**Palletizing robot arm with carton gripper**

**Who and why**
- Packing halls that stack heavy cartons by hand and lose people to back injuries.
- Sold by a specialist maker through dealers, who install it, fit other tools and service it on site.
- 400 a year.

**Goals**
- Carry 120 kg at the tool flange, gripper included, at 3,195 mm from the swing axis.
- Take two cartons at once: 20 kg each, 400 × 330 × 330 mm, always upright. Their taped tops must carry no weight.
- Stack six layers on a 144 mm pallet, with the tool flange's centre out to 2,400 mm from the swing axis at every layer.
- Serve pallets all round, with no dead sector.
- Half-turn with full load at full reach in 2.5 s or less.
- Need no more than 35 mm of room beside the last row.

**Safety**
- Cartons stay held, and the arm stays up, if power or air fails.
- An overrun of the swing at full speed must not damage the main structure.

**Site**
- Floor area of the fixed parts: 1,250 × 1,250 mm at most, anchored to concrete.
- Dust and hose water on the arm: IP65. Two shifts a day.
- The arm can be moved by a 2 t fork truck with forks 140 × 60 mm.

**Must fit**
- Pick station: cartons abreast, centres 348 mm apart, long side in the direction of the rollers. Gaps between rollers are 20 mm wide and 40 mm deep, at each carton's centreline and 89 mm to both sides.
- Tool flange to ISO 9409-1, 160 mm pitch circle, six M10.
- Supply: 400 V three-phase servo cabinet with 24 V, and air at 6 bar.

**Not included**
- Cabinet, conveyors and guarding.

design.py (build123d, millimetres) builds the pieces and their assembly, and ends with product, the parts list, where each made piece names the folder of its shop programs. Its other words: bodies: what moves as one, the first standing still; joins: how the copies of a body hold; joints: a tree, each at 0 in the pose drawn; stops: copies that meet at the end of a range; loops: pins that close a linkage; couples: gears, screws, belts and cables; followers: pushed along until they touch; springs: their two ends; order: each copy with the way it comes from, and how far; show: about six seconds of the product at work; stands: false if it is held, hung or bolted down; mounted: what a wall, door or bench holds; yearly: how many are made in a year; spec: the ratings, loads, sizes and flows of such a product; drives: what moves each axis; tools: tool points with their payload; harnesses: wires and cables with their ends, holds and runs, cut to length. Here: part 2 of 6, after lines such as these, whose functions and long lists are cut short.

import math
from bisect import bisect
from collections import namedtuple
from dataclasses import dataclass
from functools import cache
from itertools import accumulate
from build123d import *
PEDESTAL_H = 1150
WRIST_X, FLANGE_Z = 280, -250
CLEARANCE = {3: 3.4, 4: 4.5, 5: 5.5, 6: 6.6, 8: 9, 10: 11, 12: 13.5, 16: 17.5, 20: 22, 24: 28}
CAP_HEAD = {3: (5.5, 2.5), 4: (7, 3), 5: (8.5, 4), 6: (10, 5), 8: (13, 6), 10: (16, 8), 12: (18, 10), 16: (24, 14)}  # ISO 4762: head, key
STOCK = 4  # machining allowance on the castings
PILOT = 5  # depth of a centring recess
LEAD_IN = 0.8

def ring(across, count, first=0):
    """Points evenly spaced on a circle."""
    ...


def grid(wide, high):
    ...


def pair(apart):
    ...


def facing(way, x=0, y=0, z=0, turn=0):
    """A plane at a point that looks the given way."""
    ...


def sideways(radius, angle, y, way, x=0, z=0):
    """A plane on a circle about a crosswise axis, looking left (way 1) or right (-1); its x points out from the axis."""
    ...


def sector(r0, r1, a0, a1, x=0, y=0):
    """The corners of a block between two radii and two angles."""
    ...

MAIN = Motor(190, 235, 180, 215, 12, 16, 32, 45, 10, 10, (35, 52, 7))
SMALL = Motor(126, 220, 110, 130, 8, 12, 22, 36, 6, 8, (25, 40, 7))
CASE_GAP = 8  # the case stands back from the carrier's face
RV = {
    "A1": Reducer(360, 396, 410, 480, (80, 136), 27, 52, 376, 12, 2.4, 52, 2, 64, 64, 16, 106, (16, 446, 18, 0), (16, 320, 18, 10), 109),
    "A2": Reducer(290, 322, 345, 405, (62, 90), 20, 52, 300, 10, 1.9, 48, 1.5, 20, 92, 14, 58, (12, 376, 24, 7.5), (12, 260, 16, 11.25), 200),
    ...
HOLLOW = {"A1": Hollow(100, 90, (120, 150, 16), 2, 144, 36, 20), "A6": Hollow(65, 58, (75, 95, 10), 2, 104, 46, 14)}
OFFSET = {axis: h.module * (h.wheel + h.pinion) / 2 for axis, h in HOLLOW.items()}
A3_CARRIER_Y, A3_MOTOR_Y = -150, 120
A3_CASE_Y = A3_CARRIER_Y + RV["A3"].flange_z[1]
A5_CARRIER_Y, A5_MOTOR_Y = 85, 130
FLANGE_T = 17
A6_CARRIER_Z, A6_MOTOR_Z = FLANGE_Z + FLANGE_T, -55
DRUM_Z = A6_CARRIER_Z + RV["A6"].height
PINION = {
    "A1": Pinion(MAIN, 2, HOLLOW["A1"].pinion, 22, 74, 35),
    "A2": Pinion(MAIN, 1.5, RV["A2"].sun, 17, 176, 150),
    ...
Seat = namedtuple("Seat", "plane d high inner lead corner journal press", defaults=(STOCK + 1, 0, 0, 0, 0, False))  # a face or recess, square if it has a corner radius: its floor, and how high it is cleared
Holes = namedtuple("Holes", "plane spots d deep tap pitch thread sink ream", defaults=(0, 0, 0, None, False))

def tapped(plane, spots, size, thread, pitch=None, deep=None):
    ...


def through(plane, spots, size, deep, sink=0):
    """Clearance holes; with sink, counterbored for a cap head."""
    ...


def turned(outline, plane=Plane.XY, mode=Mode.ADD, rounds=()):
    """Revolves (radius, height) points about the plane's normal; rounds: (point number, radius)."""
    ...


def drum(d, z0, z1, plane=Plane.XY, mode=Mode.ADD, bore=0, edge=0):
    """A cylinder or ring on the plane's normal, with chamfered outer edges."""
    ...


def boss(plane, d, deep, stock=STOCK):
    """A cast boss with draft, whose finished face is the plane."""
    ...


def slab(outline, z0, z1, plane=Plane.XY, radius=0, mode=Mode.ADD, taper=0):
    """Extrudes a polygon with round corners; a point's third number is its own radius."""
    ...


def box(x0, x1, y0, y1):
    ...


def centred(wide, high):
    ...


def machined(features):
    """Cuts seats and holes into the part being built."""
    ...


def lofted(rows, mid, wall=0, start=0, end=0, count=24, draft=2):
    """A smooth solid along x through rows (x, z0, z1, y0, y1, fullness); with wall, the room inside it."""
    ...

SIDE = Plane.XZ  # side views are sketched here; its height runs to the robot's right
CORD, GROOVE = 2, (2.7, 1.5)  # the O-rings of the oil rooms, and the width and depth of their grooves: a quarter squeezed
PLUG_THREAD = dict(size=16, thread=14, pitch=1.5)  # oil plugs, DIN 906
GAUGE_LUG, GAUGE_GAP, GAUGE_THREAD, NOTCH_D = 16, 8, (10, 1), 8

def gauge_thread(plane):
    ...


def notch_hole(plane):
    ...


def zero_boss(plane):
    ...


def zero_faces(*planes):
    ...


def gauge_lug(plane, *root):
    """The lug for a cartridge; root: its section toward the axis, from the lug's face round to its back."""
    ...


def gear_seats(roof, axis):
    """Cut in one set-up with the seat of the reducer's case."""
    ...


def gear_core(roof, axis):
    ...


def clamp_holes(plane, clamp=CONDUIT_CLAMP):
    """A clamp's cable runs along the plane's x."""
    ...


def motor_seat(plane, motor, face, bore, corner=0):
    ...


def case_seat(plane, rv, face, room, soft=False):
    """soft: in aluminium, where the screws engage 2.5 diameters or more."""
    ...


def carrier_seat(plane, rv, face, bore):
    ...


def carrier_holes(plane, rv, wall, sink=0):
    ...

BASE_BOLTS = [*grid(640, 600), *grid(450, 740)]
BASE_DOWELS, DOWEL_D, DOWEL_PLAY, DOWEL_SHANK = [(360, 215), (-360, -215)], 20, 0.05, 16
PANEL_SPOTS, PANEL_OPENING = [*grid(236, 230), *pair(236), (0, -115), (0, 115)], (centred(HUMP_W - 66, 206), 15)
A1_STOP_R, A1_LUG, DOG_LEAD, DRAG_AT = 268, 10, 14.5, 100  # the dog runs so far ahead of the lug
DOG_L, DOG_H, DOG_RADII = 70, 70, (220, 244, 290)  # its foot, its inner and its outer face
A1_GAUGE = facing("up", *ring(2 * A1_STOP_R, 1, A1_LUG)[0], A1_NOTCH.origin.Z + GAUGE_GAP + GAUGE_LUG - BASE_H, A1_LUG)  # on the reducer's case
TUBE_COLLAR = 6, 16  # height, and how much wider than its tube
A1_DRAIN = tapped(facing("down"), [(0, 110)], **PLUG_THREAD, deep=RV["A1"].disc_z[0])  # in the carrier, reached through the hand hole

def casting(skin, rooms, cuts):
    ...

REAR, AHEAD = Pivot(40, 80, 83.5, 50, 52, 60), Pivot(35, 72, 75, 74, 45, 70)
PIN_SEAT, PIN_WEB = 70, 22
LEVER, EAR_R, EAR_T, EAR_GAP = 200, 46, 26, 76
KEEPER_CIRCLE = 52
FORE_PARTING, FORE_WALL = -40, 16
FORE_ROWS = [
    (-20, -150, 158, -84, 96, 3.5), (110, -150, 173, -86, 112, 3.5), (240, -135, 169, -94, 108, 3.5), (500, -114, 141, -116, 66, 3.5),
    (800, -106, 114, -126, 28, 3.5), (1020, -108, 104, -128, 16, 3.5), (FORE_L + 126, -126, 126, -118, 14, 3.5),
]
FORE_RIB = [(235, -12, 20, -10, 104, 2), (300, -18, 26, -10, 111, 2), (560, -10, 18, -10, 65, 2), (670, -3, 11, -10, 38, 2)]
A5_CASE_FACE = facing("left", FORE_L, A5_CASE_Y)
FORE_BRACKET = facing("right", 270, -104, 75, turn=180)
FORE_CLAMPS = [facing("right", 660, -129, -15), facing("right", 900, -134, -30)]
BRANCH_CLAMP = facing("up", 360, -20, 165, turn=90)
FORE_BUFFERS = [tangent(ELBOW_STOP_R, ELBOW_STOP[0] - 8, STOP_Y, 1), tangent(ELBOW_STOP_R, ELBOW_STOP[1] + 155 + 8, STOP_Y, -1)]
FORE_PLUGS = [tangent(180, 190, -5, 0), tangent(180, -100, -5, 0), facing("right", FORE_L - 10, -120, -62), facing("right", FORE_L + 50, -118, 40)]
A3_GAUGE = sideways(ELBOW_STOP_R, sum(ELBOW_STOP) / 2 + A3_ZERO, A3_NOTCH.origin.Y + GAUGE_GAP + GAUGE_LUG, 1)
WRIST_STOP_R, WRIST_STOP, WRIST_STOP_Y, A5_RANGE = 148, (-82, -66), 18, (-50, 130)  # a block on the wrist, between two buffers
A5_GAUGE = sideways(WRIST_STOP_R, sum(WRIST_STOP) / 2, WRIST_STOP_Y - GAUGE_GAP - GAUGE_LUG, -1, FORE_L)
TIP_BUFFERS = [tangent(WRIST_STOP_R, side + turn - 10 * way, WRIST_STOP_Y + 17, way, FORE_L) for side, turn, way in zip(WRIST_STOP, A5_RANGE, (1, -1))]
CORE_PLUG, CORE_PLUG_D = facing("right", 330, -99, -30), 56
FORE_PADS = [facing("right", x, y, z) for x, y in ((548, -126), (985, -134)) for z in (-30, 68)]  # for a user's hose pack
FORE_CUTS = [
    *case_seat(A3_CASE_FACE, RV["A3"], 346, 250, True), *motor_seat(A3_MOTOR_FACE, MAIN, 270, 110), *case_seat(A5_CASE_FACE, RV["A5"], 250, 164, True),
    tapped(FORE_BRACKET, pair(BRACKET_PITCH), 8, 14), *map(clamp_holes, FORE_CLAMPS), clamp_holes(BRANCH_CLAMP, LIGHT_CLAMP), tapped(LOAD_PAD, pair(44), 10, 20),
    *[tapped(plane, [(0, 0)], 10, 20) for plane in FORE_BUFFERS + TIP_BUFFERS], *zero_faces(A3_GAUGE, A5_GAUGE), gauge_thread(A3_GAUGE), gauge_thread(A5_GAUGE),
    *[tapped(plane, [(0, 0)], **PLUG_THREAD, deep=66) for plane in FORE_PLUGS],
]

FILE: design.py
@cache
def forearm_skin():
    with BuildPart() as part:
        add(lofted(FORE_ROWS, FORE_PARTING, end=126, count=40))
        turned([(0, A3_CASE_Y - STOCK), (168, A3_CASE_Y - STOCK), (170, -80), (178, -74), (180, FORE_PARTING), (176, 30), (134, 114), (128, A3_MOTOR_Y + STOCK), (0, A3_MOTOR_Y + STOCK)],
               facing("left"), rounds=[(5, 70)])
        boss(A5_CASE_FACE, 236, 55)
        add(lofted(FORE_RIB, 20, count=10))
        with BuildPart() as horn:
            slab([(120, 100), (120, 166), (-180, 196, 10), (-234, 125, 10), (-236, 88, 14), (-150, 40)], -22, 62, SIDE)
            fillet([e for f in horn.faces().filter_by(Axis.Y) for e in f.edges() if e.center().X < 0 and e.center().Z > 75], 8)
        for plane in FORE_BUFFERS:  # each lug slopes into the arm behind its buffer: 52 x 80 at the root, 65 MPa at the drive's peak torque
            slab([(-26, 0), (-26, -44, 12), (75, -88), (75, 0)], -26, 26, Plane(plane.origin, plane.x_dir, -plane.y_dir))
        for plane, out in zip(TIP_BUFFERS, (-1, 1)):
            slab([(y, out * r, *corner) for y, r, *corner in ((20, 20, 14), (20, -20, 8), (-12, -20), (-20, -44), (-75, -44), (-20, 20, 20))], -40, 0, plane)
        gauge_lug(A3_GAUGE, (-18, 0, 5), (-46, 40), (-58, 40), (-58, -8), (-47, -GAUGE_LUG))
        gauge_lug(A5_GAUGE, (-14, 0, 3), (-36, 30), (-46, 0), (-46, -GAUGE_LUG))
        for plane in (*FORE_CLAMPS, BRANCH_CLAMP):
            slab(centred(34, 72), -26, 0, plane, radius=12)
        slab(centred(58, 44), -28, 0, FORE_BRACKET, radius=10)
        for plane in FORE_PADS:
            slab(centred(34, 34), -28, 0, plane, radius=8, taper=5)
        for plane in FORE_PLUGS:
            boss(plane, 32, 25, 0)
    return part.part


@cache
def forearm_rooms():
    with BuildPart() as part:
        add(lofted([(70, *FORE_ROWS[1][1:]), *FORE_ROWS[2:-1], (1105, *FORE_ROWS[-2][1:])], FORE_PARTING, FORE_WALL, count=16))
        turned([(0, -130), (170, -130), (170, -42), (152, -30), (150, -5), (122, 76), (122, 130), (0, 130)], facing("left", turn=180), Mode.SUBTRACT)  # wall of the oil room
        slab(box(1000, 1102, -10, 56), 80, 160, SIDE, radius=32)  # core holes
        drum(CORE_PLUG_D, -40, 50, CORE_PLUG)
        turned([(0, -120), (135, -120), (132, -10), (95, 88), (58, 90), (58, 150), (0, 150)], facing("left"), rounds=[(2, 30), (3, 10)])  # oil room of A3
        slab([(-50, 95), (-85, 158), (-152, 163), (-202, 98), (-105, 55)], -2, 36, SIDE, radius=12)  # it reaches into the horn
        turned([(0, 30), (87, 30), (82, -112), (0, -122)], A5_CASE_FACE, rounds=[(2, 15)])  # oil room of A5
    return part.part


def make_forearm():
    return casting(forearm_skin(), forearm_rooms(), FORE_CUTS)


# ---------------------------------------------------------------- wrist housing
WRIST_PARTING, DRUM_D, DRUM_TOP = 110, 276, -92
WRIST_ROWS = [(-128, -128, 128, 58, 176, 4), (90, -130, 98, 58, 198, 3.5), (190, -96, 22, 58, 210, 3.2), (300, -42, 40, 70, 208, 3)]
WRIST_DROOP, WRIST_WALL, TOWER = 24, 13, SMALL.square + 10
A5_MOTOR_FACE = facing("left", y=A5_MOTOR_Y)
A5_CARRIER_FACE = facing("right", y=A5_CARRIER_Y)
A5_CARRIER_HOLES = carrier_holes(A5_MOTOR_FACE, RV["A5"], A5_MOTOR_Y - A5_CARRIER_Y)._replace(sink=(21, 13))  # for hardened washers, which spare the aluminium
A6_CASE_FACE = facing("down", WRIST_X, 0, DRUM_Z)
A6_MOTOR_FACE = facing("up", WRIST_X, OFFSET["A6"], A6_MOTOR_Z)
A6_ROOM = 36
A6_ROOF = A6_CASE_FACE.offset(-A6_ROOM)
A6_GEAR_SEATS = gear_seats(A6_ROOF, "A6")
LEAD_SEAT, LEAD_SPOTS = facing("up", WRIST_X, 0, DRUM_TOP + 7, turn=-52), [(x, 58) for x, _ in pair(28)]  # for the bracket at which the tool lead parts from the arm's harness
WRIST_CLAMP = facing("up", 200, -62, DRUM_TOP + 14, turn=50)
WRIST_PLUGS = [facing("up", WRIST_X + 80, -35, DRUM_TOP + 3), facing("right", WRIST_X, -DRUM_D / 2 - 3, DRUM_Z + 26)]
A5_NOTCH = sideways(WRIST_STOP_R, sum(WRIST_STOP) / 2, WRIST_STOP_Y, -1)
WRIST_CUTS = [
    *carrier_seat(A5_CARRIER_FACE, RV["A5"], 190, 60), *motor_seat(A5_MOTOR_FACE, SMALL, 184, 60), A5_CARRIER_HOLES,
    *case_seat(A6_CASE_FACE, RV["A6"], 290, 205, True), *motor_seat(A6_MOTOR_FACE, SMALL, TOWER + 4, 96, 25),
    *A6_GEAR_SEATS, tapped(LEAD_SEAT, LEAD_SPOTS, 6, 15),
    clamp_holes(WRIST_CLAMP), *zero_faces(A5_NOTCH), notch_hole(A5_NOTCH), *[tapped(plane, [(0, 0)], **PLUG_THREAD, deep=42) for plane in WRIST_PLUGS],
]


@cache
def wrist_skin():
    with BuildPart() as part:
        add(lofted(WRIST_ROWS, WRIST_PARTING, start=128, count=30), rotation=(0, WRIST_DROOP, 0))
        turned([(0, STOCK), (DRUM_D / 2 + 1, STOCK), (DRUM_D / 2 - 1, DRUM_Z - DRUM_TOP), (0, DRUM_Z - DRUM_TOP)], A6_CASE_FACE, rounds=[(2, 10)])
        with BuildPart():  # the motor's tower; its outer corners die away into a round
            foot = DRUM_Z + 2 - A6_MOTOR_Z
            turned([(0, foot), (TOWER / 2 - 4, foot), (TOWER / 2 + 22, -12), (TOWER / 2 + 22, STOCK), (0, STOCK)], A6_MOTOR_FACE.rotated((0, 0, -90)), rounds=[(1, 12)])
            slab([(4 - TOWER / 2, foot, 12), (TOWER / 2 - 4, foot, 12), (TOWER / 2 + 22, -12), (TOWER / 2 + 22, STOCK), (-TOWER / 2 - 22, STOCK), (-TOWER / 2 - 22, -12)], 0, TOWER, facing("right", *A6_MOTOR_FACE.origin))
            slab(centred(TOWER, TOWER), foot, STOCK, A6_MOTOR_FACE, radius=26, mode=Mode.INTERSECT)
        slab(centred(34, 72), -20, 0, WRIST_CLAMP, radius=12)
        slab(box(-27, 27, 44, 72), -12, 0, LEAD_SEAT, radius=8)
        zero_boss(A5_NOTCH)
        slab(sector(WRIST_STOP_R - 18, WRIST_STOP_R + 18, *WRIST_STOP), -WRIST_STOP_Y, -WRIST_PARTING + 5, SIDE, radius=4)
        for plane in WRIST_PLUGS:
            boss(plane, 30, 15, 0)
    return part.part


@cache
def wrist_rooms():
    with BuildPart() as part:
        add(lofted([(55, -130, 112, 58, 194, 3.5), *WRIST_ROWS[1:]], WRIST_PARTING, WRIST_WALL, count=12), rotation=(0, WRIST_DROOP, 0))
        drum(232, 0, 250, facing("left", turn=180), Mode.SUBTRACT)
        drum(DRUM_D - 16, -150, 10, A6_CASE_FACE, Mode.SUBTRACT)
        slab(box(WRIST_X - 68, 400, 0, 250), -200, 0, mode=Mode.SUBTRACT)
        drum(54, -30, 20, facing("down", 125, 128, DRUM_Z))  # core hole
        turned([(0, 110), (106, 110), (97, -2), (91, -2), (89, STOCK), (32, STOCK), (32, -60), (0, -60)], A5_MOTOR_FACE)
        turned([(0, PILOT + STOCK), (91, PILOT + STOCK), (93, 2), (100, 2), (102, 50), (0, 50)], A5_CARRIER_FACE)
        turned([(0, 30), (109, 30), (108, -55), (61, -55), (60, -A6_ROOM), (36, -A6_ROOM), (36, -100), (0, -100)], A6_CASE_FACE, rounds=[(2, 6), (3, 6)])
        gear_core(A6_ROOF, "A6")
        drum(102, DRUM_Z + 10 - A6_MOTOR_Z, 30, A6_MOTOR_FACE)
    return part.part


def make_wrist_housing():
    return casting(wrist_skin(), wrist_rooms(), WRIST_CUTS)


# ---------------------------------------------------------------- gears
BACKLASH = 0.11  # of the module, off each tooth


def spur(module, teeth, z0, z1, mode=Mode.ADD):
    """Involute teeth of 20 degrees, the first on +x."""
    pitch = module * teeth / 2
    base, tip, root = pitch * math.cos(math.radians(20)), pitch + module, pitch - 1.25 * module
    low = max(base, root)

    def at(r, k, way):
        roll = lambda q: math.tan(a := math.acos(min(base / q, 1))) - a
        turn = 2 * math.pi * k / teeth + way * ((math.pi / 2 - BACKLASH) / teeth + roll(pitch) - roll(r))
        return Vector(r * math.cos(turn), r * math.sin(turn), z0)

    edges = []
    for k in range(teeth):
        edges += [Edge.make_three_point_arc(*(at(r, k, way) for r in (low, pitch, tip))) for way in (-1, 1)]
        edges += [Edge.make_line(at(tip, k, -1), at(tip, k, 1)), Edge.make_line(at(root, k, 1), at(root, k + 1, -1))]
        edges += [Edge.make_line(at(root, k, way), at(low, k, way)) for way in (-1, 1) if low > root]
    return extrude(Face(Wire(edges)), z1 - z0, dir=(0, 0, 1), mode=mode, clean=False)


def meshed(angle, driver, driven):
    """The turn that puts a gear in mesh with one whose first tooth is on +x, seen from that one at this angle."""
    return Rot(0, 0, angle * (1 + driver / driven) + 180 + 180 / driven)


HUB_GAP, HUB_WALL, HUB_END = 6, 9, 8


def pinion_sizes(p):
    """Hub, stem and tip diameters, and the depth of the screw head's counterbore."""
    hub, root = p.motor.shaft + 2 * HUB_WALL, p.module * (p.teeth - 2.5)
    return hub, min(hub, math.floor(root - 0.5)), p.module * (p.teeth + 2), (p.motor.centre_screw + 1) * (root > hub)


def keyway(motor):
    """Width, reach from the axis, and inner end of a pinion's keyway."""
    return motor.key + 0.04, motor.shaft / 2 + 3.3, 2 - motor.shaft_l


def keyway_relief(motor):
    """The groove near the bore's floor into which the slotting tool runs out: diameter, from, to."""
    _, reach, inner = keyway(motor)
    return 2 * reach + 2, inner - 1, inner + 3


def pinion(p):
    hub, stem, tip, sink = pinion_sizes(p)
    m, neck, end, hole = p.motor, -p.motor.shaft_l - HUB_END, -p.reach, CLEARANCE[p.motor.centre_screw]
    with BuildPart() as part:
        spur(p.module, p.teeth, end, end + p.face)
        shank = [(hub / 2, neck), (stem / 2, neck - 3)] if stem < hub else []
        turned([(0, -HUB_GAP), (hub / 2 - 1, -HUB_GAP), (hub / 2, -HUB_GAP - 1), *shank, (stem / 2, end + p.face), (0, end + p.face)])
        turned([(0, 0), (m.shaft / 2 + LEAD_IN, 0), (m.shaft / 2 + LEAD_IN, -HUB_GAP), (m.shaft / 2, -HUB_GAP - LEAD_IN), (m.shaft / 2, -m.shaft_l),
                (hole / 2, -m.shaft_l), (hole / 2, end), (0, end)], mode=Mode.SUBTRACT)
        wide, reach, inner = keyway(m)
        slab(box(0, reach, -wide / 2, wide / 2), inner, 0, mode=Mode.SUBTRACT)
        drum(*keyway_relief(m), mode=Mode.SUBTRACT)
        if sink:
            drum(CAP_HEAD[m.centre_screw][0] + 2, end, end + sink, mode=Mode.SUBTRACT)
    return part.part


def make_a1_pinion():
    return pinion(PINION["A1"])


def make_a2_pinion():
    return pinion(PINION["A2"])


def make_a3_pinion():
    return pinion(PINION["A3"])


def make_a5_pinion():
    return pinion(PINION["A5"])


def make_a6_pinion():
    return pinion(PINION["A6"])


# ---------------------------------------------------------------- servomotors, bought
FIT = 0.04  # off a spigot's diameter
SEAL_GRIP, SEAL_OVERSIZE = 0.6, 0.3  # a shaft seal's lip under its journal's diameter, and its rim over its seat's
SOCKET_H, SOCKET_L, PLUG_END = 22, 26, 74


def ring_groove(bore, z):
    """Cuts the groove for an O-ring of this bore, from z up."""
    drum(bore + CORD + GROOVE[0], z, z + GROOVE[1], bore=bore + CORD - GROOVE[0], mode=Mode.SUBTRACT)


def motor_holes(m):
    return through(Plane.XY.offset(m.flange), ring(m.circle, 4, 45), m.screw, m.flange + 1)


def motor_bearings(m):
    return [Pos(0, 0, z) for z in (6, m.cap - 52)]


def motor_seal(m):
    """The floor of the shaft seal's seat; the lip looks out, toward the oil."""
    return facing("down", z=1 - PILOT + m.seal[2])


def corner_grooves(m, top):
    """The way to the flange's screws."""
    groove = m.circle / 2 * math.sqrt(0.5) - CAP_HEAD[m.screw][0] / 2 - 2
    for turn in range(0, 360, 90):
        slab(box(groove, m.square, groove, m.square), m.flange, top, facing("up", turn=turn), radius=8, mode=Mode.SUBTRACT)


def make_motor_housing(m):
    bore, outside, wide = m.bearing
    with BuildPart() as part:
        slab(centred(m.square, m.square), 0, m.cap, radius=m.square / 7)
        drum(m.spigot - FIT, 1 - PILOT, 0)
        corner_grooves(m, m.cap)
        with BuildSketch(*(Plane.XY.offset(z) for z in (m.flange + 18, m.cap - 76))):  # seams at the end shields
            Rectangle(m.square + 2, m.square + 2)
            Rectangle(m.square - 2, m.square - 2, mode=Mode.SUBTRACT)
        extrude(amount=1.5, mode=Mode.SUBTRACT)
        front, rear = (place.position.Z for place in motor_bearings(m))
        turned([(0, -PILOT), (bore / 2 + 0.2, -PILOT), (bore / 2 + 0.2, front), (outside / 2, front), (outside / 2, front + wide + 2), (m.stator / 2, front + wide + 2),
                (m.stator / 2, rear), (outside / 2, rear), (outside / 2, rear + wide), (m.stator / 2, rear + wide), (m.stator / 2, m.cap), (0, m.cap)], mode=Mode.SUBTRACT)
        drum(m.seal[1], 0, m.seal[2], motor_seal(m), Mode.SUBTRACT)
        ring_groove(m.spigot + 1, 0)
        machined([motor_holes(m)])
    return part.part


def make_motor_cap(m):
    """The resolver's cover, with its four screws and the plug over the shaft's end."""
    with BuildPart() as part:
        if m is MAIN:
            with BuildSketch(Plane.XY.offset(m.cap)) as plate:
                Rectangle(m.square - 2, m.square - 2)
                chamfer(plate.vertices(), m.square - 2 - (m.circle - CAP_HEAD[m.screw][0] - 5) * math.sqrt(0.5))
            extrude(amount=14, taper=6)
            turned([(0, m.cap + 10), (m.square * 0.34, m.cap + 10), (m.square * 0.31, m.length), (0, m.length)], rounds=[(2, 6)])
        else:
            slab(centred(m.square - 2, m.square - 2), m.cap, m.length, radius=m.square / 7)
            chamfer(part.edges().group_by(Axis.Z)[-1], 3)
            corner_grooves(m, m.length)
        for x, y in ring(m.square - 28, 4):
            drum(8.5, -1, 3, facing("up", x, y, m.cap + 14 if m is MAIN else m.length), edge=0.8)
        drum(32, m.length - 3, m.length + 10, edge=2)
        drum(56, m.cap, m.length - 6, mode=Mode.SUBTRACT)
    return part.part


def make_motor_stator(m):
    z0, z1 = m.stack
    inner, outer = m.rotor / 2 + 0.8, m.stator / 2
    with BuildPart() as part:
        turned([(inner, z0), (inner + 3, z0), (inner + 3, z0 - 17), (outer - 4, z0 - 17), (outer - 4, z0), (outer, z0),
                (outer, z1), (outer - 4, z1), (outer - 4, z1 + 17), (inner + 3, z1 + 17), (inner + 3, z1), (inner, z1)], rounds=[(k, 3.5) for k in (2, 3, 8, 9)])
    return part.part


CENTRE_THREAD = 26


def make_motor_rotor(m):
    journal = m.bearing[0] - FIT
    front, rear = (place.position.Z for place in motor_bearings(m))
    steps = [(m.shaft - 0.02, -m.shaft_l, 1 - PILOT), (journal, 1 - PILOT, front + m.bearing[2] + 0.1), (journal + 6, front + m.bearing[2] + 0.1, m.stack[0]), (m.rotor, *m.stack),
             (journal + 6, m.stack[1], rear - 0.1), (journal, rear - 0.1, m.cap - 31), (m.stator - 30, m.cap - 31, m.cap - 26),  # brake disc
             (18, m.cap - 26, m.cap + 6), (30, m.cap + 6, m.cap + 24)]  # resolver rotor
    with BuildPart() as part:
        turned([(0, -m.shaft_l), *[(d / 2, z) for d, *ends in steps for z in ends], (0, m.cap + 24)])
        slab(box(-m.key / 2, m.key / 2, 4 - m.shaft_l, -HUB_GAP - 2), 0, m.shaft / 2 + 3, Plane.YZ, radius=m.key / 2 - 0.2)
        drum(m.centre_screw, -m.shaft_l, CENTRE_THREAD - m.shaft_l, mode=Mode.SUBTRACT)
    return part.part


def make_motor_brake(m):
    with BuildPart() as part:
        drum(m.stator - 10, m.cap - 38, m.cap - 2, bore=m.bearing[0] + 6)
        drum(m.stator - 26, m.cap - 31.2, m.cap - 25.8, mode=Mode.SUBTRACT)
    return part.part


def make_ring(bore, outside, wide, edge=0):
    """Bearings, bushes, washers and other plain rings."""
    with BuildPart() as part:
        drum(outside, 0, wide, bore=bore, edge=edge)
    return part.part


def make_motor_socket():
    """An M23 angled socket that swivels on its foot; its mouth looks along +x."""
    with BuildPart() as part:
        drum(30, 0, 4)
        drum(21, 4, SOCKET_H)
        drum(23, -13, SOCKET_L, Plane.YZ.shift_origin((0, 0, SOCKET_H)), edge=1.5)
    return part.part


def make_motor_plug():
    with BuildPart() as part:
        turned([(11.5, -10), (13, -10), (14, -9), (14, 11), (12.5, 13), (12.5, 34), (10.5, 36), (10.5, PLUG_END - SOCKET_L - 2), (8.5, PLUG_END - SOCKET_L), (0, PLUG_END - SOCKET_L), (0, 0), (11.5, 0)])
    return part.part


# ---------------------------------------------------------------- reducers, bought
def case_holes(rv):
    size, circle, count, first = rv.case_screws
    return through(facing("down", z=rv.flange_z[0]), ring(circle, count, first), size, rv.flange_z[1] - rv.flange_z[0] + 1)


def carrier_threads(rv):
    size, circle, count, first = rv.carrier_screws
    return [tapped(facing("down"), ring(circle, count, first), size, 2 * size + 2, deep=2 * size + 3)] + [A1_DRAIN] * (rv is RV["A1"])


SKIRTS = {RV["A1"]: (18, 30), RV["A3"]: (18, 22)}  # where the skirt begins, and the width of its notch for each screw
HOLDER, HOLDER_X, HOLDER_SPOTS = (GAUGE_LUG, 46, 22), 116, [(0, -16), (0, 16)]  # carries the A6 cartridge under the case


def case_threads(rv):
    return [gauge_thread(A1_GAUGE)] * (rv is RV["A1"]) + [tapped(facing("down", HOLDER_X, 0, CASE_GAP), HOLDER_SPOTS, 5, 12)] * (rv is RV["A6"])


def make_reducer_case(rv):
    with BuildPart() as part:
        drum(rv.body - FIT, CASE_GAP, max(rv.height, rv.flange_z[1] + PILOT), edge=1)
        drum(rv.flange, *rv.flange_z, edge=1.5)
        if rv in SKIRTS:
            (size, circle, count, first), (low, wide) = rv.case_screws, SKIRTS[rv]
            drum(rv.flange, low, rv.flange_z[0] + 3, edge=1.5)
            with BuildSketch():
                with PolarLocations((circle + wide) / 2, count, first):
                    SlotOverall(2 * wide, wide)
            extrude(amount=rv.flange_z[0], mode=Mode.SUBTRACT)
        if rv is RV["A1"]:  # the lug that meets the stop's dog, and holds the cartridge
            under = A1_GAUGE.origin.Z - GAUGE_LUG
            flank = [Vector(r, -DOG_L / 2).rotate(Axis.Z, DOG_LEAD) for r in (rv.flange / 2 - 12, DOG_RADII[2] - 4)]  # lies flat on the dog
            slab([(p.X, way * p.Y) for way in (-1, 1) for p in flank[::-way]], under, under + 34, facing("up", turn=A1_LUG), radius=4)
            drum(24, 0, 20, A1_GAUGE, Mode.SUBTRACT)
        drum(rv.race, 0, rv.height + 10, mode=Mode.SUBTRACT)
        ring_groove(rv.body + 1, rv.flange_z[1] - GROOVE[1])
        machined([case_holes(rv), *case_threads(rv)])
    return part.part


def make_reducer_pins(rv):
    """The ring pins in their grooved ring, as one piece"""
    with BuildPart() as part:
        with BuildSketch(Plane.XY.offset(rv.bearing_z[0] + rv.disc + 1.5)):
            Circle(rv.race / 2)
            Circle(rv.pin_circle / 2, mode=Mode.SUBTRACT)
            with PolarLocations(rv.pin_circle / 2, rv.pins):
                Circle(rv.pin / 2)
        extrude(amount=2 * rv.disc + 2)
    return part.part


def posts(rv, z0, z1, more=0, mode=Mode.ADD):
    r, half = rv.crank_circle / 2, rv.crank * 0.45 + more
    for turn in (60, 180, 300):
        slab([(r - half, -0.8 * half), (r + half, -1.3 * half), (r + half, 1.3 * half), (r - half, 0.8 * half)], z0, z1, facing("up", turn=turn), 0.5 * half, mode)


def make_reducer_carrier(rv):
    with BuildPart() as part:
        drum(rv.carrier - FIT, 0, rv.disc_z[0] - 0.5, bore=rv.bore, edge=1)
        drum(rv.carrier - FIT, rv.disc_z[1] + rv.disc + 0.5, rv.height, bore=rv.bore, edge=1)
        posts(rv, 10, rv.height - 5)
        with Locations(*[(0, 0, z + rv.disc / 2) for z in rv.bearing_z]):
            Torus(rv.carrier / 2 + 1, rv.disc * 0.36 + 0.06, mode=Mode.SUBTRACT)
        with BuildSketch(Plane.XY.offset(rv.bearing_z[0])):
            with PolarLocations(rv.crank_circle / 2, 3):
                Circle(rv.crank / 2)
        extrude(amount=rv.height, mode=Mode.SUBTRACT)
        for axis, hollow in HOLLOW.items():
            if rv is RV[axis]:
                drum(hollow.bearing[1], rv.height - hollow.bearing[2], rv.height, mode=Mode.SUBTRACT)
        ring_groove(rv.face_ring, 0)
        machined(carrier_threads(rv))
    return part.part


def make_reducer_bearing(rv):
    """Outer ring and balls of an angular-contact bearing; the inner race is ground into the carrier."""
    with BuildPart() as part:
        drum(rv.race, 0, rv.disc, bore=rv.carrier + 5)
        with Locations((0, 0, rv.disc / 2)), PolarLocations(rv.carrier / 2 + 1, 24, 7.5):
            Sphere(rv.disc * 0.36, rotation=(0, 0, 90))
    return part.part


def make_reducer_disc(rv):
    """One lobe fewer than there are pins; the second disc is this one turned over."""
    lobes, points = rv.pins - 1, []
    for k in range(11):
        t = 2 * math.pi * k / (10 * lobes)
        slow, fast = Vector(-math.sin(t), math.cos(t)), Vector(-math.sin(rv.pins * t), math.cos(rv.pins * t))
        outward = (slow * rv.pin_circle / 2 - fast * rv.throw * rv.pins).normalized()
        points.append(slow * rv.pin_circle / 2 - fast * rv.throw - outward * (rv.pin / 2 + 0.12))
    lobe = Edge.make_spline(points, [Vector(-p.Y, p.X).normalized() for p in (points[0], points[-1])], scale=False)
    rim = Wire([lobe.rotate(Axis.Z, 360 * k / lobes) for k in range(lobes)])
    with BuildPart() as openings:
        drum(rv.bore + 2 * (rv.throw + 1), 0, 1)
        for x, y in ring(rv.crank_circle, 3):
            drum(rv.crank, 0, 1, facing("up", x, y))
        posts(rv, 0, 1, 1.5 * rv.throw + 1)
    flank = Face(rim, [face.outer_wire() for face in openings.faces().group_by(Axis.Z)[0]])
    with BuildPart() as part:
        extrude(Pos(0, 0, -rv.disc / 2) * flank, rv.disc, dir=(0, 0, 1), clean=False)
    return part.part


def make_reducer_crank(rv):
    with BuildPart() as part:
        drum(rv.journal - FIT, rv.bearing_z[0] + 0.5, rv.gear_z + rv.face)
        for z, way in zip(rv.disc_z, (1, -1)):
            drum(rv.eccentric - FIT, z - 1.8 * (way > 0), z + rv.disc + 1.8 * (way < 0), facing("up", y=way * rv.throw))
    return part.part


def make_reducer_gear(rv):
    with BuildPart() as part:
        spur(rv.module, rv.planet, rv.gear_z, rv.gear_z + rv.face)
        drum(rv.journal - FIT, 0, 2 * rv.height, mode=Mode.SUBTRACT)
    return part.part


def make_centre_gear(rv, hollow, room):
    """It runs between two bearings: one in the carrier, and one in the casting above."""
    wheel, roof, (bore, _, wide) = rv.gear_z + rv.face + 3, rv.height + room, hollow.bearing
    with BuildPart() as part:
        drum(bore - FIT, rv.height - wide + 0.5, roof + wide - 0.5)
        drum(bore + 7, wheel + 1, roof - 0.2)
        spur(rv.module, rv.sun, rv.height + 0.2, wheel - 1)
        spur(hollow.module, hollow.wheel, wheel, wheel + hollow.face)
        drum(hollow.tube + 3, 0, 2 * rv.height, mode=Mode.SUBTRACT)
    return part.part


def make_lip_seal(bore, outside, wide, oversize=0):
    r0, r1 = bore / 2, (outside + oversize) / 2
    with BuildPart() as part:
        turned([(r0 + 1.5, 0), (r1, 0), (r1, wide), (r1 - 2, wide), (r1 - 2, 2), (r0 + 3, 2), (r0 + 2.5, wide - 2), (r0, wide - 2), (r0, wide - 4)])
    return part.part


def make_cup_seal(bore, outside, wide, preload=0.35):
    """Its lips look up, toward the oil, and are drawn so far into what they press on."""
    r0, r1 = bore / 2, outside / 2
    with BuildPart() as part:
        turned([(r0, 0), (r1, 0), (r1, wide / 3), (r1 + preload, wide - 2), (r1 + preload, wide - 0.5), (r1, wide), (r1 - 1, wide), ((r0 + r1) / 2, wide - 1.5),
                (r0 + 1, wide), (r0, wide), (r0 - preload, wide - 0.5), (r0 - preload, wide - 2), (r0, wide / 3)])
    return part.part


def make_o_ring(bore, cord):
    with BuildPart() as part:
        Torus((bore + cord) / 2, cord / 2)
    return part.part


A1_TUBE, A6_TUBE = (-104, 222), (-TUBE_COLLAR[0], 143)  # ends, from the carrier's face


def tube_outline(hollow, z0, z1):
    r, collar = hollow.tube / 2, (hollow.tube + TUBE_COLLAR[1] - FIT) / 2
    below = [(r - 1, z0), (r, z0 + 1), (r, -TUBE_COLLAR[0])] if z0 < -TUBE_COLLAR[0] else []
    return [*below, (collar - 0.5, -TUBE_COLLAR[0]), (collar, 0.5 - TUBE_COLLAR[0]), (collar, 0), (r, 0), (r, z1 - 3), (r - 1, z1)]


def cable_tube(hollow, z0, z1):
    """Keeps the cables off the gears and the oil in; its collar is clamped under the carrier."""
    r = hollow.bore / 2
    with BuildPart() as part:
        turned([*tube_outline(hollow, z0, z1), (r + 1, z1), (r, z1 - 1), (r, z0 + 1), (r + 1, z0)])
    return part.part


def make_a1_cable_tube():
    return cable_tube(HOLLOW["A1"], *A1_TUBE)


def make_a6_cable_tube():
    return cable_tube(HOLLOW["A6"], *A6_TUBE)


FLANGE_D, FLANGE_CIRCLE, FLANGE_PILOT, FLANGE_RIM = 200, 160, (100, 6), 4  # ISO 9409-1-160-6-M10
FLANGE_HOLES = carrier_holes(facing("down"), RV["A6"], FLANGE_T, sink=9)
TOOL_SPOTS, DOWEL_SPOT = ring(FLANGE_CIRCLE, 6, 30), ring(FLANGE_CIRCLE, 1)
A6_ZERO, A6_NOTCH_Z = 60, 11  # zeroed at this twist
A6_NOTCH = Plane(Rot(0, 0, -A6_ZERO) * facing("ahead", FLANGE_D / 2, 0, A6_NOTCH_Z, 90).location)
FLANGE_CUTS = [FLANGE_HOLES, tapped(facing("down"), TOOL_SPOTS, 10, FLANGE_T + 3), Holes(facing("down"), DOWEL_SPOT, 10, FLANGE_T + 2, ream=True)]

def make_tool_flange():
    top, collar, pilot = FLANGE_T + FLANGE_RIM, (HOLLOW["A6"].tube + TUBE_COLLAR[1]) / 2, RV["A6"].carrier / 2
    with BuildPart() as part:
        drum(FLANGE_D, 0, top, bore=HOLLOW["A6"].bore + 2, edge=1)
        turned([(0, FLANGE_T - TUBE_COLLAR[0]), (collar, FLANGE_T - TUBE_COLLAR[0]), (collar, FLANGE_T), (pilot, FLANGE_T), (pilot, top - LEAD_IN), (pilot + LEAD_IN, top), (0, top)], mode=Mode.SUBTRACT)
        machined([Seat(facing("down", z=FLANGE_PILOT[1]), FLANGE_PILOT[0], FLANGE_PILOT[1] + 1, lead=FLANGE_PILOT[1]), *FLANGE_CUTS, notch_hole(A6_NOTCH)])
    return part.part


# ---------------------------------------------------------------- counterbalance: z runs from the rear pin to the rod's pin
# It is pinned in empty with the link arm upright, and filled to 120 bar through its coupling, against 110 bar of nitrogen. At full reach the 223 mm stroke has
# raised that to 179 bar (36 kN, 7.1 kN m) if slow, to 209 if fast, and to 235 (47 kN) if fast and hot
# The piston's seal has 45 mm of bore left at full reach, 38 when A2's buffer touches, and 6 when its cup has folded
BARREL_D, BARREL_BORE, BARREL_Z = 70, 60, (72, 395)
BARREL_SOCKET, END_SPIGOT, END_RECESS = (61, 28), (60.8, 6), (30, 7)  # diameter and depth. The socket takes the end's spigot, and the hone runs out into it; the recess clears the rod
BARREL_FOOT = [(BARREL_SOCKET[0] / 2, BARREL_Z[0]), (BARREL_SOCKET[0] / 2, BARREL_Z[0] + BARREL_SOCKET[1]), (BARREL_BORE / 2, BARREL_Z[0] + BARREL_SOCKET[1] + 2)]
HEAD_BORE, BARREL_LEAD = 64, 7.5  # the piston's seal passes the oil ports untouched, and enters the barrel by a cone of 15 degrees
BARREL_MOUTH = [(HEAD_BORE / 2, BARREL_Z[1]), (BARREL_BORE / 2, BARREL_Z[1] - BARREL_LEAD)]
EYE_W, EYE_PILOT, BEARING_W, CIRCLIP_T, CIRCLIP_GROOVE, EYE_SHOULDER = 44, (16, 6), 28, 2.5, 2.65, 4
HEAD_Z, HEAD_W, ACCUMULATOR_X, PASSAGE_Z = (385, 440), 96, 100, 410
HEAD_TIP = ACCUMULATOR_X + 30
HEAD_PLAN = [(way * x, way * y, 10) for way in (1, -1) for x, y in ((90, -HEAD_W / 2), (HEAD_TIP, -20), (HEAD_TIP, 20), (90, HEAD_W / 2))]
ROD_D, ROD_L, ROD_PLAY, PISTON_D, PISTON_L, PISTON_BORE = 32, 380, 0.05, BARREL_BORE - 0.3, 46, 25
# The rod is held by its flats while the piston's nut and the eye are tightened to 400 N m, some 90 kN
ROD_THREAD, ROD_RELIEF, ROD_STUDS, ROD_FLATS = (24, 2), (21, 6, 1), (74, 30), (27, ROD_L - 42, ROD_L - 20)
GLAND_SPIGOT, GLAND_T, GLAND_NECK, GLAND_D, GLAND_CIRCLE = 22, 12, (48, 16), 96, 80
BELLOWS_D, BONDED_T = 70, 1.5
SIEVES, SIEVE_D, SIEVE_Z = 8, 3, GLAND_NECK[1] + 2  # the bellows breathes through them, just beyond the gland's neck
GLAND_HOLES = through(Plane.XY.offset(GLAND_T), ring(GLAND_CIRCLE, 8, 22.5), 8, GLAND_T + 1)  # to both sides of the oil passages
GAUGE_PORT, FILLING_PORT = (facing("right", x, -HEAD_W / 2, PASSAGE_Z) for x in (-72, 56))
TIP_PORTS = [facing("back", -HEAD_TIP, 0, PASSAGE_Z), facing("ahead", HEAD_TIP, 0, PASSAGE_Z)]
ACCUMULATOR_PORTS = tapped(facing("down", z=HEAD_Z[0]), pair(2 * ACCUMULATOR_X), 20, 17, 1.5, 24)
HEAD_CUTS = [
    Seat(facing("down", z=BARREL_Z[1]), BARREL_D + 0.2, BARREL_Z[1] - HEAD_Z[0] + 1), ACCUMULATOR_PORTS,
    Seat(facing("up", z=HEAD_Z[0] - 1), HEAD_BORE, HEAD_Z[1] - HEAD_Z[0] + 2, 0, HEAD_Z[1] - HEAD_Z[0] + 1), tapped(facing("up", z=HEAD_Z[1]), GLAND_HOLES.spots, 8, 16),
    *[tapped(plane, [(0, 0)], **PLUG_THREAD) for plane in TIP_PORTS], *[Holes(plane, [(0, 0)], 14, HEAD_TIP - HEAD_BORE / 2 + 3) for plane in TIP_PORTS],
    tapped(GAUGE_PORT, [(0, 0)], 12, 14, 1.5, HEAD_W / 2), tapped(FILLING_PORT, [(0, 0)], **PLUG_THREAD, deep=HEAD_W / 2),
]
PISTON_GROOVE, PISTON_RING, ROD_GROOVE, GLAND_GROOVE = (50, 6, 14), (29, 34, 37.3), (40, -16, -9.5), (59.2, -14, -10)  # diameter, from, to
EYE_SET_SCREW = tapped(facing("up", z=EYE_W / 2), [(AHEAD.reach - 17, 0)], 8, 14, deep=17)


def eye_plan(p):
    """Round about the bearing, and sloping to its foot."""
    knee = p.eye * math.tan(math.radians(25))
    return [(-p.eye, -p.eye, p.eye - 0.5), (knee, -p.eye, p.eye - 2), (p.reach, -EYE_W / 2, 3), (p.reach, EYE_W / 2, 3), (knee, p.eye, p.eye - 2), (-p.eye, p.eye, p.eye - 0.5)]


def nipple_seat(p):
    """On the eye's upper slope; its hole leads to the groove in the bearing's outer ring."""
    a, b = (Vector(x, y) for x, y, _ in eye_plan(p)[3:5]) if p is REAR else (Vector(x, y) for x, y, _ in eye_plan(p)[2:0:-1])
    along = (b - a).normalized()
    foot = a - along * a.dot(along)
    return Plane(foot - along * 17, (0, 0, 1), foot)


def eye_cuts(p):
    foot = facing("ahead", p.reach)
    fixing = [Holes(foot, [(0, 0)], EYE_PILOT[0] + 0.25, EYE_PILOT[1] + 1)] if p is REAR else [tapped(foot, [(0, 0)], ROD_THREAD[0], 40, ROD_THREAD[1]), EYE_SET_SCREW]
    deep = (EYE_W + BEARING_W) / 2
    return [Holes(facing("up", z=EYE_W / 2), [(0, 0)], p.seat - 2 * EYE_SHOULDER, EYE_W + 1), Seat(facing("up", z=-BEARING_W / 2), p.seat, deep + 1, p.seat - 2 * EYE_SHOULDER, deep),
            *fixing, tapped(nipple_seat(p), [(0, 0)], 8, 8, 1, 24)]


def relieved_stud(z, way, long):
    """A stud of the rod with its relief, from a shoulder at z."""
    r, neck, end = ROD_THREAD[0] / 2, ROD_RELIEF[0] / 2, z + way * long
    return [(neck, z), (neck, z + way * ROD_RELIEF[1]), (r, z + way * ROD_RELIEF[1]), (r, end - way * (r - neck)), (neck, end)][::way]


BARREL_END = [(EYE_PILOT[0] / 2 - 1, REAR.reach - EYE_PILOT[1]), (EYE_PILOT[0] / 2, REAR.reach - EYE_PILOT[1] + 1), (EYE_PILOT[0] / 2, REAR.reach),
              (BARREL_D / 2 - 2, REAR.reach), (BARREL_D / 2, REAR.reach + 2), (BARREL_D / 2, BARREL_Z[0]),
              (END_SPIGOT[0] / 2, BARREL_Z[0]), (END_SPIGOT[0] / 2, BARREL_Z[0] + END_SPIGOT[1] - 1), (END_SPIGOT[0] / 2 - 1, BARREL_Z[0] + END_SPIGOT[1])]
ROD_SPIGOT = (PISTON_BORE - FIT) / 2, ROD_RELIEF[1] + 3 - PISTON_L
ROD = [*relieved_stud(ROD_SPIGOT[1], -1, ROD_STUDS[0] + ROD_SPIGOT[1]), (ROD_THREAD[0] / 2, ROD_SPIGOT[1]), (ROD_SPIGOT[0], ROD_SPIGOT[1] + 2), (ROD_SPIGOT[0], 0),
       (ROD_D / 2 - 1, 0), (ROD_D / 2, 3), (ROD_D / 2, ROD_L), *relieved_stud(ROD_L, 1, ROD_STUDS[1])]
BREATHER_THREAD, BREATHER_DEEP = (8, 1), 4  # the room behind the piston breathes through a filter on the barrel's underside
BARREL_VENT = tapped(facing("ahead", BARREL_D / 2, 0, BARREL_Z[0] + 25), [(0, 0)], BREATHER_THREAD[0], 7, BREATHER_THREAD[1])
PIN_PLAY, PIN_HEAD, PIN_DRAW = 0.02, (68, 8), 1  # the rear pin ends short of its seat's floor, so that its screw clamps the bearing between the spacers
REAR_PIN_L, FRONT_PIN_L = REAR.span + PIN_SEAT - PIN_DRAW, 2 * EAR_T + EAR_GAP
REAR_PIN_HOLE = tapped(facing("down", z=-REAR_PIN_L), [(0, 0)], 16, 30)
KEEPER_HOLES = through(Plane.XY.offset(PIN_HEAD[1]), ring(KEEPER_CIRCLE, 4, 45), 6, PIN_HEAD[1] + 1)


def shaft(outline, cuts=()):
    """A solid turned piece."""
    with BuildPart() as part:
        turned([(0, outline[0][1]), *outline, (0, outline[-1][1])])
        if cuts:
            machined(cuts)
    return part.part


def plate(outline, thick, cuts=(), radius=0, windows=(), z=0):
    """A flat piece, with windows (outline, corner radius) and holes."""
    with BuildPart() as part:
        slab(outline, z, z + thick, radius=radius)
        for window, corner in windows:
            slab(window, z, z + thick, radius=corner, mode=Mode.SUBTRACT)
        if cuts:
            machined(cuts)
    return part.part


def make_balancer_barrel():
    with BuildPart() as part:
        turned([*BARREL_FOOT[::-1], *[(BARREL_D / 2, z) for z in BARREL_Z], *BARREL_MOUTH])
        machined([BARREL_VENT])
    return part.part


def make_barrel_end():
    top = BARREL_END[-1][1]
    with BuildPart() as part:
        add(shaft(BARREL_END))
        drum(END_RECESS[0], top - END_RECESS[1], top, mode=Mode.SUBTRACT)
    return part.part


def make_balancer_head():
    return plate(HEAD_PLAN, HEAD_Z[1] - HEAD_Z[0], HEAD_CUTS, z=HEAD_Z[0])


def eye(p):
    with BuildPart() as part:
        slab(eye_plan(p), -EYE_W / 2, EYE_W / 2)
        machined(eye_cuts(p))
        drum(p.groove, BEARING_W / 2, BEARING_W / 2 + CIRCLIP_GROOVE, mode=Mode.SUBTRACT)
    return part.part


def make_rear_eye():
    return eye(REAR)


def make_front_eye():
    return eye(AHEAD)


def make_balancer_rod():
    across, z0, z1 = ROD_FLATS
    with BuildPart() as part:
        turned([*ROD, (0, ROD[-1][1]), (0, ROD[0][1])], rounds=[(k, ROD_RELIEF[2]) for k in (3, 4, 11, 12)])
        for way in (1, -1):
            slab(box(way * across / 2, way * ROD_D, -ROD_D, ROD_D), z0, z1, mode=Mode.SUBTRACT)
    return part.part


def make_balancer_piston():
    with BuildPart() as part:
        drum(PISTON_D, 0, PISTON_L, bore=PISTON_BORE, edge=1)
        turned([(0, PISTON_L), (PISTON_BORE / 2 + 0.5, PISTON_L), (0, PISTON_L - PISTON_BORE / 2 - 0.5)], mode=Mode.SUBTRACT)
        drum(BARREL_D, *PISTON_GROOVE[1:], bore=PISTON_GROOVE[0], mode=Mode.SUBTRACT)
        drum(*PISTON_RING, mode=Mode.SUBTRACT)  # for the O-ring that seals it on the rod
    return part.part


GLAND = [(HEAD_BORE / 2 - 1, -GLAND_SPIGOT), (HEAD_BORE / 2 - 0.03, 2 - GLAND_SPIGOT), (HEAD_BORE / 2 - 0.03, 0), (GLAND_D / 2, 0), (GLAND_D / 2, GLAND_T - 0.5),
         (GLAND_D / 2 - 0.5, GLAND_T), (GLAND_NECK[0] / 2, GLAND_T), (GLAND_NECK[0] / 2, GLAND_T + GLAND_NECK[1] - 1), (GLAND_NECK[0] / 2 - 1, GLAND_T + GLAND_NECK[1])]


def make_balancer_gland():
    with BuildPart() as part:
        turned([(ROD_D / 2 + ROD_PLAY, GLAND[0][1]), *GLAND, (ROD_D / 2 + ROD_PLAY, GLAND[-1][1])])
        drum(*ROD_GROOVE, mode=Mode.SUBTRACT)
        drum(BARREL_D, *GLAND_GROOVE[1:], bore=GLAND_GROOVE[0], mode=Mode.SUBTRACT)
        machined([GLAND_HOLES])
    return part.part


def pin_outline(p, length):
    r = (p.pin - PIN_PLAY) / 2
    return [(r - 1, -length), (r, 2 - length), (r, 0), (PIN_HEAD[0] / 2, 0), (PIN_HEAD[0] / 2, PIN_HEAD[1] - 1), (PIN_HEAD[0] / 2 - 1, PIN_HEAD[1])]


def make_rear_pin():
    return shaft(pin_outline(REAR, REAR_PIN_L), [REAR_PIN_HOLE])


def make_front_pin():
    return shaft(pin_outline(AHEAD, FRONT_PIN_L), [KEEPER_HOLES])


def spacer_sizes(p):
    """Bore, outside and length of the spacers at both sides of a bearing's inner ring."""
    return p.pin + 1, p.pin + 10, (p.span - BEARING_W) / 2


def make_rear_spacer():
    return make_ring(*spacer_sizes(REAR))


def make_front_spacer():
    return make_ring(*spacer_sizes(AHEAD))


def make_pivot_bearing(p, outer):
    """The outer ring of a sealed spherical roller bearing, or its inner ring; rollers and seals are drawn as plain bands"""
    play, half = 0.05 * outer, BEARING_W / 2
    lip, track, rim = p.pin / 2 + 6 + play, p.seat / 2 - 6 + play, (p.seat if outer else p.pin) / 2
    side = [(rim, -half), (lip, -half), (lip, 3 - half - play), (track, 3 - half - play)]
    with BuildPart() as part:
        turned([*side, *[(r, -z) for r, z in side[::-1]]], rounds=[(0, 1.1), (7, 1.1)])
    return part.part


def make_circlip(p):
    with BuildPart() as part:
        drum(p.groove, 0, CIRCLIP_T, bore=p.groove - 13)
        slab(box(0, p.groove, -6, 6), 0, CIRCLIP_T, mode=Mode.SUBTRACT)
    return part.part


GREASE_NIPPLE_D = 8  # thread, major diameter
GREASE_NIPPLE_DEEP = 5.5  # length of the thread
GREASE_NIPPLE_AF = 9  # hexagon, across flats
GREASE_NIPPLE_BODY = 3  # height of the hexagon
GREASE_NIPPLE_ANGLE = 0  # the head's lean from the thread's axis
GREASE_NIPPLE_Z = 3  # height at which the head's axis leaves the thread's
GREASE_NIPPLE_OUT = 0  # along the head's axis to its foot
GREASE_NIPPLE_HEAD = 6.5  # diameter of the head's bead, which the coupler grips


def make_grease_nipple_nipple():
    lean = math.radians(GREASE_NIPPLE_ANGLE)
    along = (math.sin(lean), 0, math.cos(lean))
    with BuildPart() as nipple:
        Cylinder(GREASE_NIPPLE_D / 2, GREASE_NIPPLE_DEEP, align=(Align.CENTER, Align.CENTER, Align.MAX))
        chamfer(nipple.edges().group_by(Axis.Z)[0], 0.6)
        with BuildSketch():
            RegularPolygon(GREASE_NIPPLE_AF / 2, 6, major_radius=False, rotation=30)  # a flat faces +x
        extrude(amount=GREASE_NIPPLE_BODY)
        with BuildSketch(Plane(origin=(0, 0, GREASE_NIPPLE_Z), x_dir=(along[2], 0, -along[0]), z_dir=(0, -1, 0))):  # half the head
            f = GREASE_NIPPLE_OUT
            Polygon((0, 0), (3, 0), (3, f), (2.45, f + 1.4), (2.45, f + 2.8), (GREASE_NIPPLE_HEAD / 2, f + 3.8), (GREASE_NIPPLE_HEAD / 2, f + 4.9), (1.6, f + 7.5), (0, f + 7.5), align=None)
        revolve(axis=Axis((0, 0, GREASE_NIPPLE_Z), along))
        with Locations(Plane(origin=(0, 0, GREASE_NIPPLE_Z), x_dir=(along[2], 0, -along[0]), z_dir=along).offset(GREASE_NIPPLE_OUT + 7.5)):
            Cylinder(1, 1, mode=Mode.SUBTRACT)
            with Locations((0, 0, -0.9)):
                Sphere(0.9)  # the ball that closes it
        with Locations((0, 0, -GREASE_NIPPLE_DEEP)):
            Cylinder(1.25, GREASE_NIPPLE_DEEP + GREASE_NIPPLE_Z, align=(Align.CENTER, Align.CENTER, Align.MIN), mode=Mode.SUBTRACT)
    return nipple.part


BONDED_SEALS = {"Accumulator": (20, 20.7, 23.3, 28), "Gauge": (12, 12.7, 14.6, 18)}  # thread, and the diameters of lip and ring
BONDED_LIP = 0.22  # stands proud of the ring on each side


def make_bonded_ring(port):
    return make_ring(*BONDED_SEALS[port][2:], BONDED_T)


def make_bonded_lip(port):
    with BuildPart() as part:
        drum(BONDED_SEALS[port][2], -BONDED_LIP, BONDED_T + BONDED_LIP, bore=BONDED_SEALS[port][1])
    return part.part


def make_accumulator():
    with BuildPart() as part:
        turned([(5, -14), (10, -14), (10, 0), (19, 0), (19, 14), (58, 22), (58, 72), (59.5, 74), (58, 76), (58, 132), (15, 136), (15, 146), (0, 146),
                (0, 131), (53, 127), (53, 27), (5, 20)], rounds=[(5, 36), (9, 40), (14, 36), (15, 32)])
        turned([(0, 50), (36, 54), (54, 74), (54, 77), (35, 56), (0, 52)])  # diaphragm
    return part.part


def make_pressure_gauge():
    return shaft([(6, -11), (6, 0), (10, 0), (10, 8), (30, 8), (31.5, 10), (31.5, 30), (29, 32)])


def make_breather_plug():
    """Seals in its thread; the taper is left out"""
    with BuildPart() as part:
        drum(BREATHER_THREAD[0], -BREATHER_DEEP, 0)
        hexagon(11, 0, 4)
        drum(10, 3, 6, edge=1)  # the sintered disc
        drum(5, -BREATHER_DEEP, 4, mode=Mode.SUBTRACT)
    return part.part


def make_bellows(length, folds=9):
    """Its cuffs are clipped on the gland's neck and on the rod."""
    step = (length - 36) / (2 * folds)
    wave = [(BELLOWS_D / 2 - 2 if k % 2 else 22, 20 + k * step) for k in range(1, 2 * folds)]
    inner = [(GLAND_NECK[0] / 2, 0), (GLAND_NECK[0] / 2, 20), *wave, (ROD_D / 2 - 0.3, length - 16), (ROD_D / 2 - 0.3, length)]
    with BuildPart() as part:
        turned([*inner, *[(r + 2, z) for r, z in inner[::-1]]])
        for d, z in ((GLAND_NECK[0], 9), (ROD_D, length - 11)):  # the clips, drawn with it
            drum(d + 6, z, z + 6, bore=d + 2)
        with Locations((0, 0, SIEVE_Z)), PolarLocations(GLAND_NECK[0] / 2 + 1, SIEVES):  # their gauze is left out
            Cylinder(SIEVE_D / 2, 4, rotation=(0, 90, 0), mode=Mode.SUBTRACT)
    return part.part


# ---------------------------------------------------------------- pedestal
LEG, LEG_WALL, LEG_APART, BRACE, BRACE_WALL, BRACE_Z = 150, 6, 850, 100, 5, 300
TOP_PLATE, TOP_T, TOP_X, FOOT_PLATE, FOOT_T, PEDESTAL_CORNER = (350, 1030), 30, 340, 280, 20, 15
TOP_FACED = 2  # the seats of the robot's feet are milled so deep, in one plane, after welding
TOP_Z = PEDESTAL_H + TOP_FACED - TOP_T
LEG_L, BEAM_L = TOP_Z - FOOT_T, LEG_APART - LEG
TOP_HOLES = tapped(Plane.XY.offset(TOP_T - TOP_FACED), [(x - TOP_X, y) for x, y in BASE_BOLTS if x > 0], 24, TOP_T + 4)
TOP_DOWEL = BASE_DOWELS[0][0] - TOP_X, BASE_DOWELS[0][1]
TOP_CUTS = [*[Seat(facing("up", *spot, TOP_T - TOP_FACED), d, TOP_FACED + 1) for spots, d in ((TOP_HOLES.spots, 90), ([TOP_DOWEL], 56)) for spot in spots], TOP_HOLES,
            Seat(facing("up", *TOP_DOWEL, -0.5), DOWEL_SHANK, TOP_T, 0, TOP_T - TOP_FACED + 0.5)]
TOP_TOOLING = Holes(Plane.XY.offset(TOP_T), [(x - 85, y) for x, y in grid(110, 340)], 7, TOP_T + 1)  # hold it on the mill
ANCHOR_HOLES = through(Plane.XY.offset(FOOT_T), grid(220, 220), 20, FOOT_T + 1)
DOWEL_R, SHANK_R = (DOWEL_D - DOWEL_PLAY) / 2, DOWEL_SHANK / 2 + 0.015
DOWEL = [(SHANK_R - 0.5, -25), (SHANK_R, -23), (SHANK_R, 0), (DOWEL_R, 0), (DOWEL_R, 10), (DOWEL_R - 3, 21)]  # with a lead of 15 degrees
DIAMOND = [(12.5, 0), (0, 7.2), (-12.5, 0), (0, -7.2)]  # leaves two lands 3 wide


def make_base_dowel():
    return shaft(DOWEL)


def make_diamond_pin():
    with BuildPart() as part:
        add(shaft(DOWEL))
        with BuildSketch():
            Circle(DOWEL_D)
            Polygon(*DIAMOND, mode=Mode.SUBTRACT)
        extrude(amount=DOWEL[-1][1], mode=Mode.SUBTRACT)
    return part.part


def vent(side, wall, length):
    return Holes(facing("back", -side / 2, 0, length / 2), [(0, 0)], 6, wall + 1)


def hollow_section(wide, high, wall, length, cuts):
    with BuildPart() as part:
        with BuildSketch():
            RectangleRounded(wide, high, 2 * wall)
            RectangleRounded(wide - 2 * wall, high - 2 * wall, wall, mode=Mode.SUBTRACT)
        extrude(amount=length)
        machined(cuts)
    return part.part


def make_pedestal_leg():
    return hollow_section(LEG, LEG, LEG_WALL, LEG_L, [vent(LEG, LEG_WALL, LEG_L)])


def make_pedestal_beam():
    return hollow_section(LEG, BRACE, BRACE_WALL, BEAM_L, [vent(LEG, BRACE_WALL, BEAM_L)])


def make_pedestal_top():
    return plate(centred(*TOP_PLATE), TOP_T, [*TOP_CUTS, TOP_TOOLING], PEDESTAL_CORNER)


def make_pedestal_foot():
    return plate(centred(FOOT_PLATE, FOOT_PLATE), FOOT_T, [ANCHOR_HOLES], PEDESTAL_CORNER)


# ---------------------------------------------------------------- connector panel, resolver box and cable brackets
PANEL, PANEL_T, BOX_CORNER = (258, 252), 5, 8
MOTOR_INLET_Y, INLET_CUTOUT, INLET_SCREWS = 45, (112, 36), grid(130, 32)  # a size 24 B bulkhead housing; the panel's y points down
PANEL_TOP = Plane.XY.offset(PANEL_T)
PANEL_HOLES = through(PANEL_TOP, PANEL_SPOTS, 6, PANEL_T + 1)
PANEL_PORTS = tapped(PANEL_TOP, [(-50, -8), (0, -8), (50, -8)], 20, PANEL_T + 3, 1.5)  # data, tool signals, air
EARTH_HOLE = tapped(PANEL_TOP, [(70, 85)], 8, PANEL_T + 3)  # masked from the powder on both faces
PANEL_CUTS = [PANEL_HOLES, PANEL_PORTS, EARTH_HOLE, tapped(PANEL_TOP, [(x, y + MOTOR_INLET_Y) for x, y in INLET_SCREWS], 4, PANEL_T + 2)]
PANEL_WINDOWS = [([(x, y + MOTOR_INLET_Y) for x, y in centred(*INLET_CUTOUT)], 3)]
INLET_HOLES = through(Plane.XY.offset(5), INLET_SCREWS, 4, 6)

RDC, RDC_WALL, RDC_FLOOR, RDC_LID, RDC_CORNER = (156, 200, 72), 8, 9, 6, 16
BOARD, BOARD_T, BOARD_Y, STANDOFF, PORT_PITCH = (136, 84), 1.6, 34, 15, 21
BOARD_SPOTS = [(x, y + 6) for x, y in grid(126, 60)]
PORT_AXES = "A1", "A2", "A3", "A5", "A6", "data"
PORTS_X = [(k - 2.5) * PORT_PITCH for k in range(len(PORT_AXES))]
LID_SPOTS = grid(RDC[0] - RDC_CORNER, RDC[1] - RDC_CORNER)
# The lid is screwed down on the metal of the rim. Its gasket of closed-cell EPDM lies in a rebate, a third squeezed, and with 0.4 N/mm bows it by less than 0.1
REBATE, FOAM_T = (5, 2), 3  # width and depth
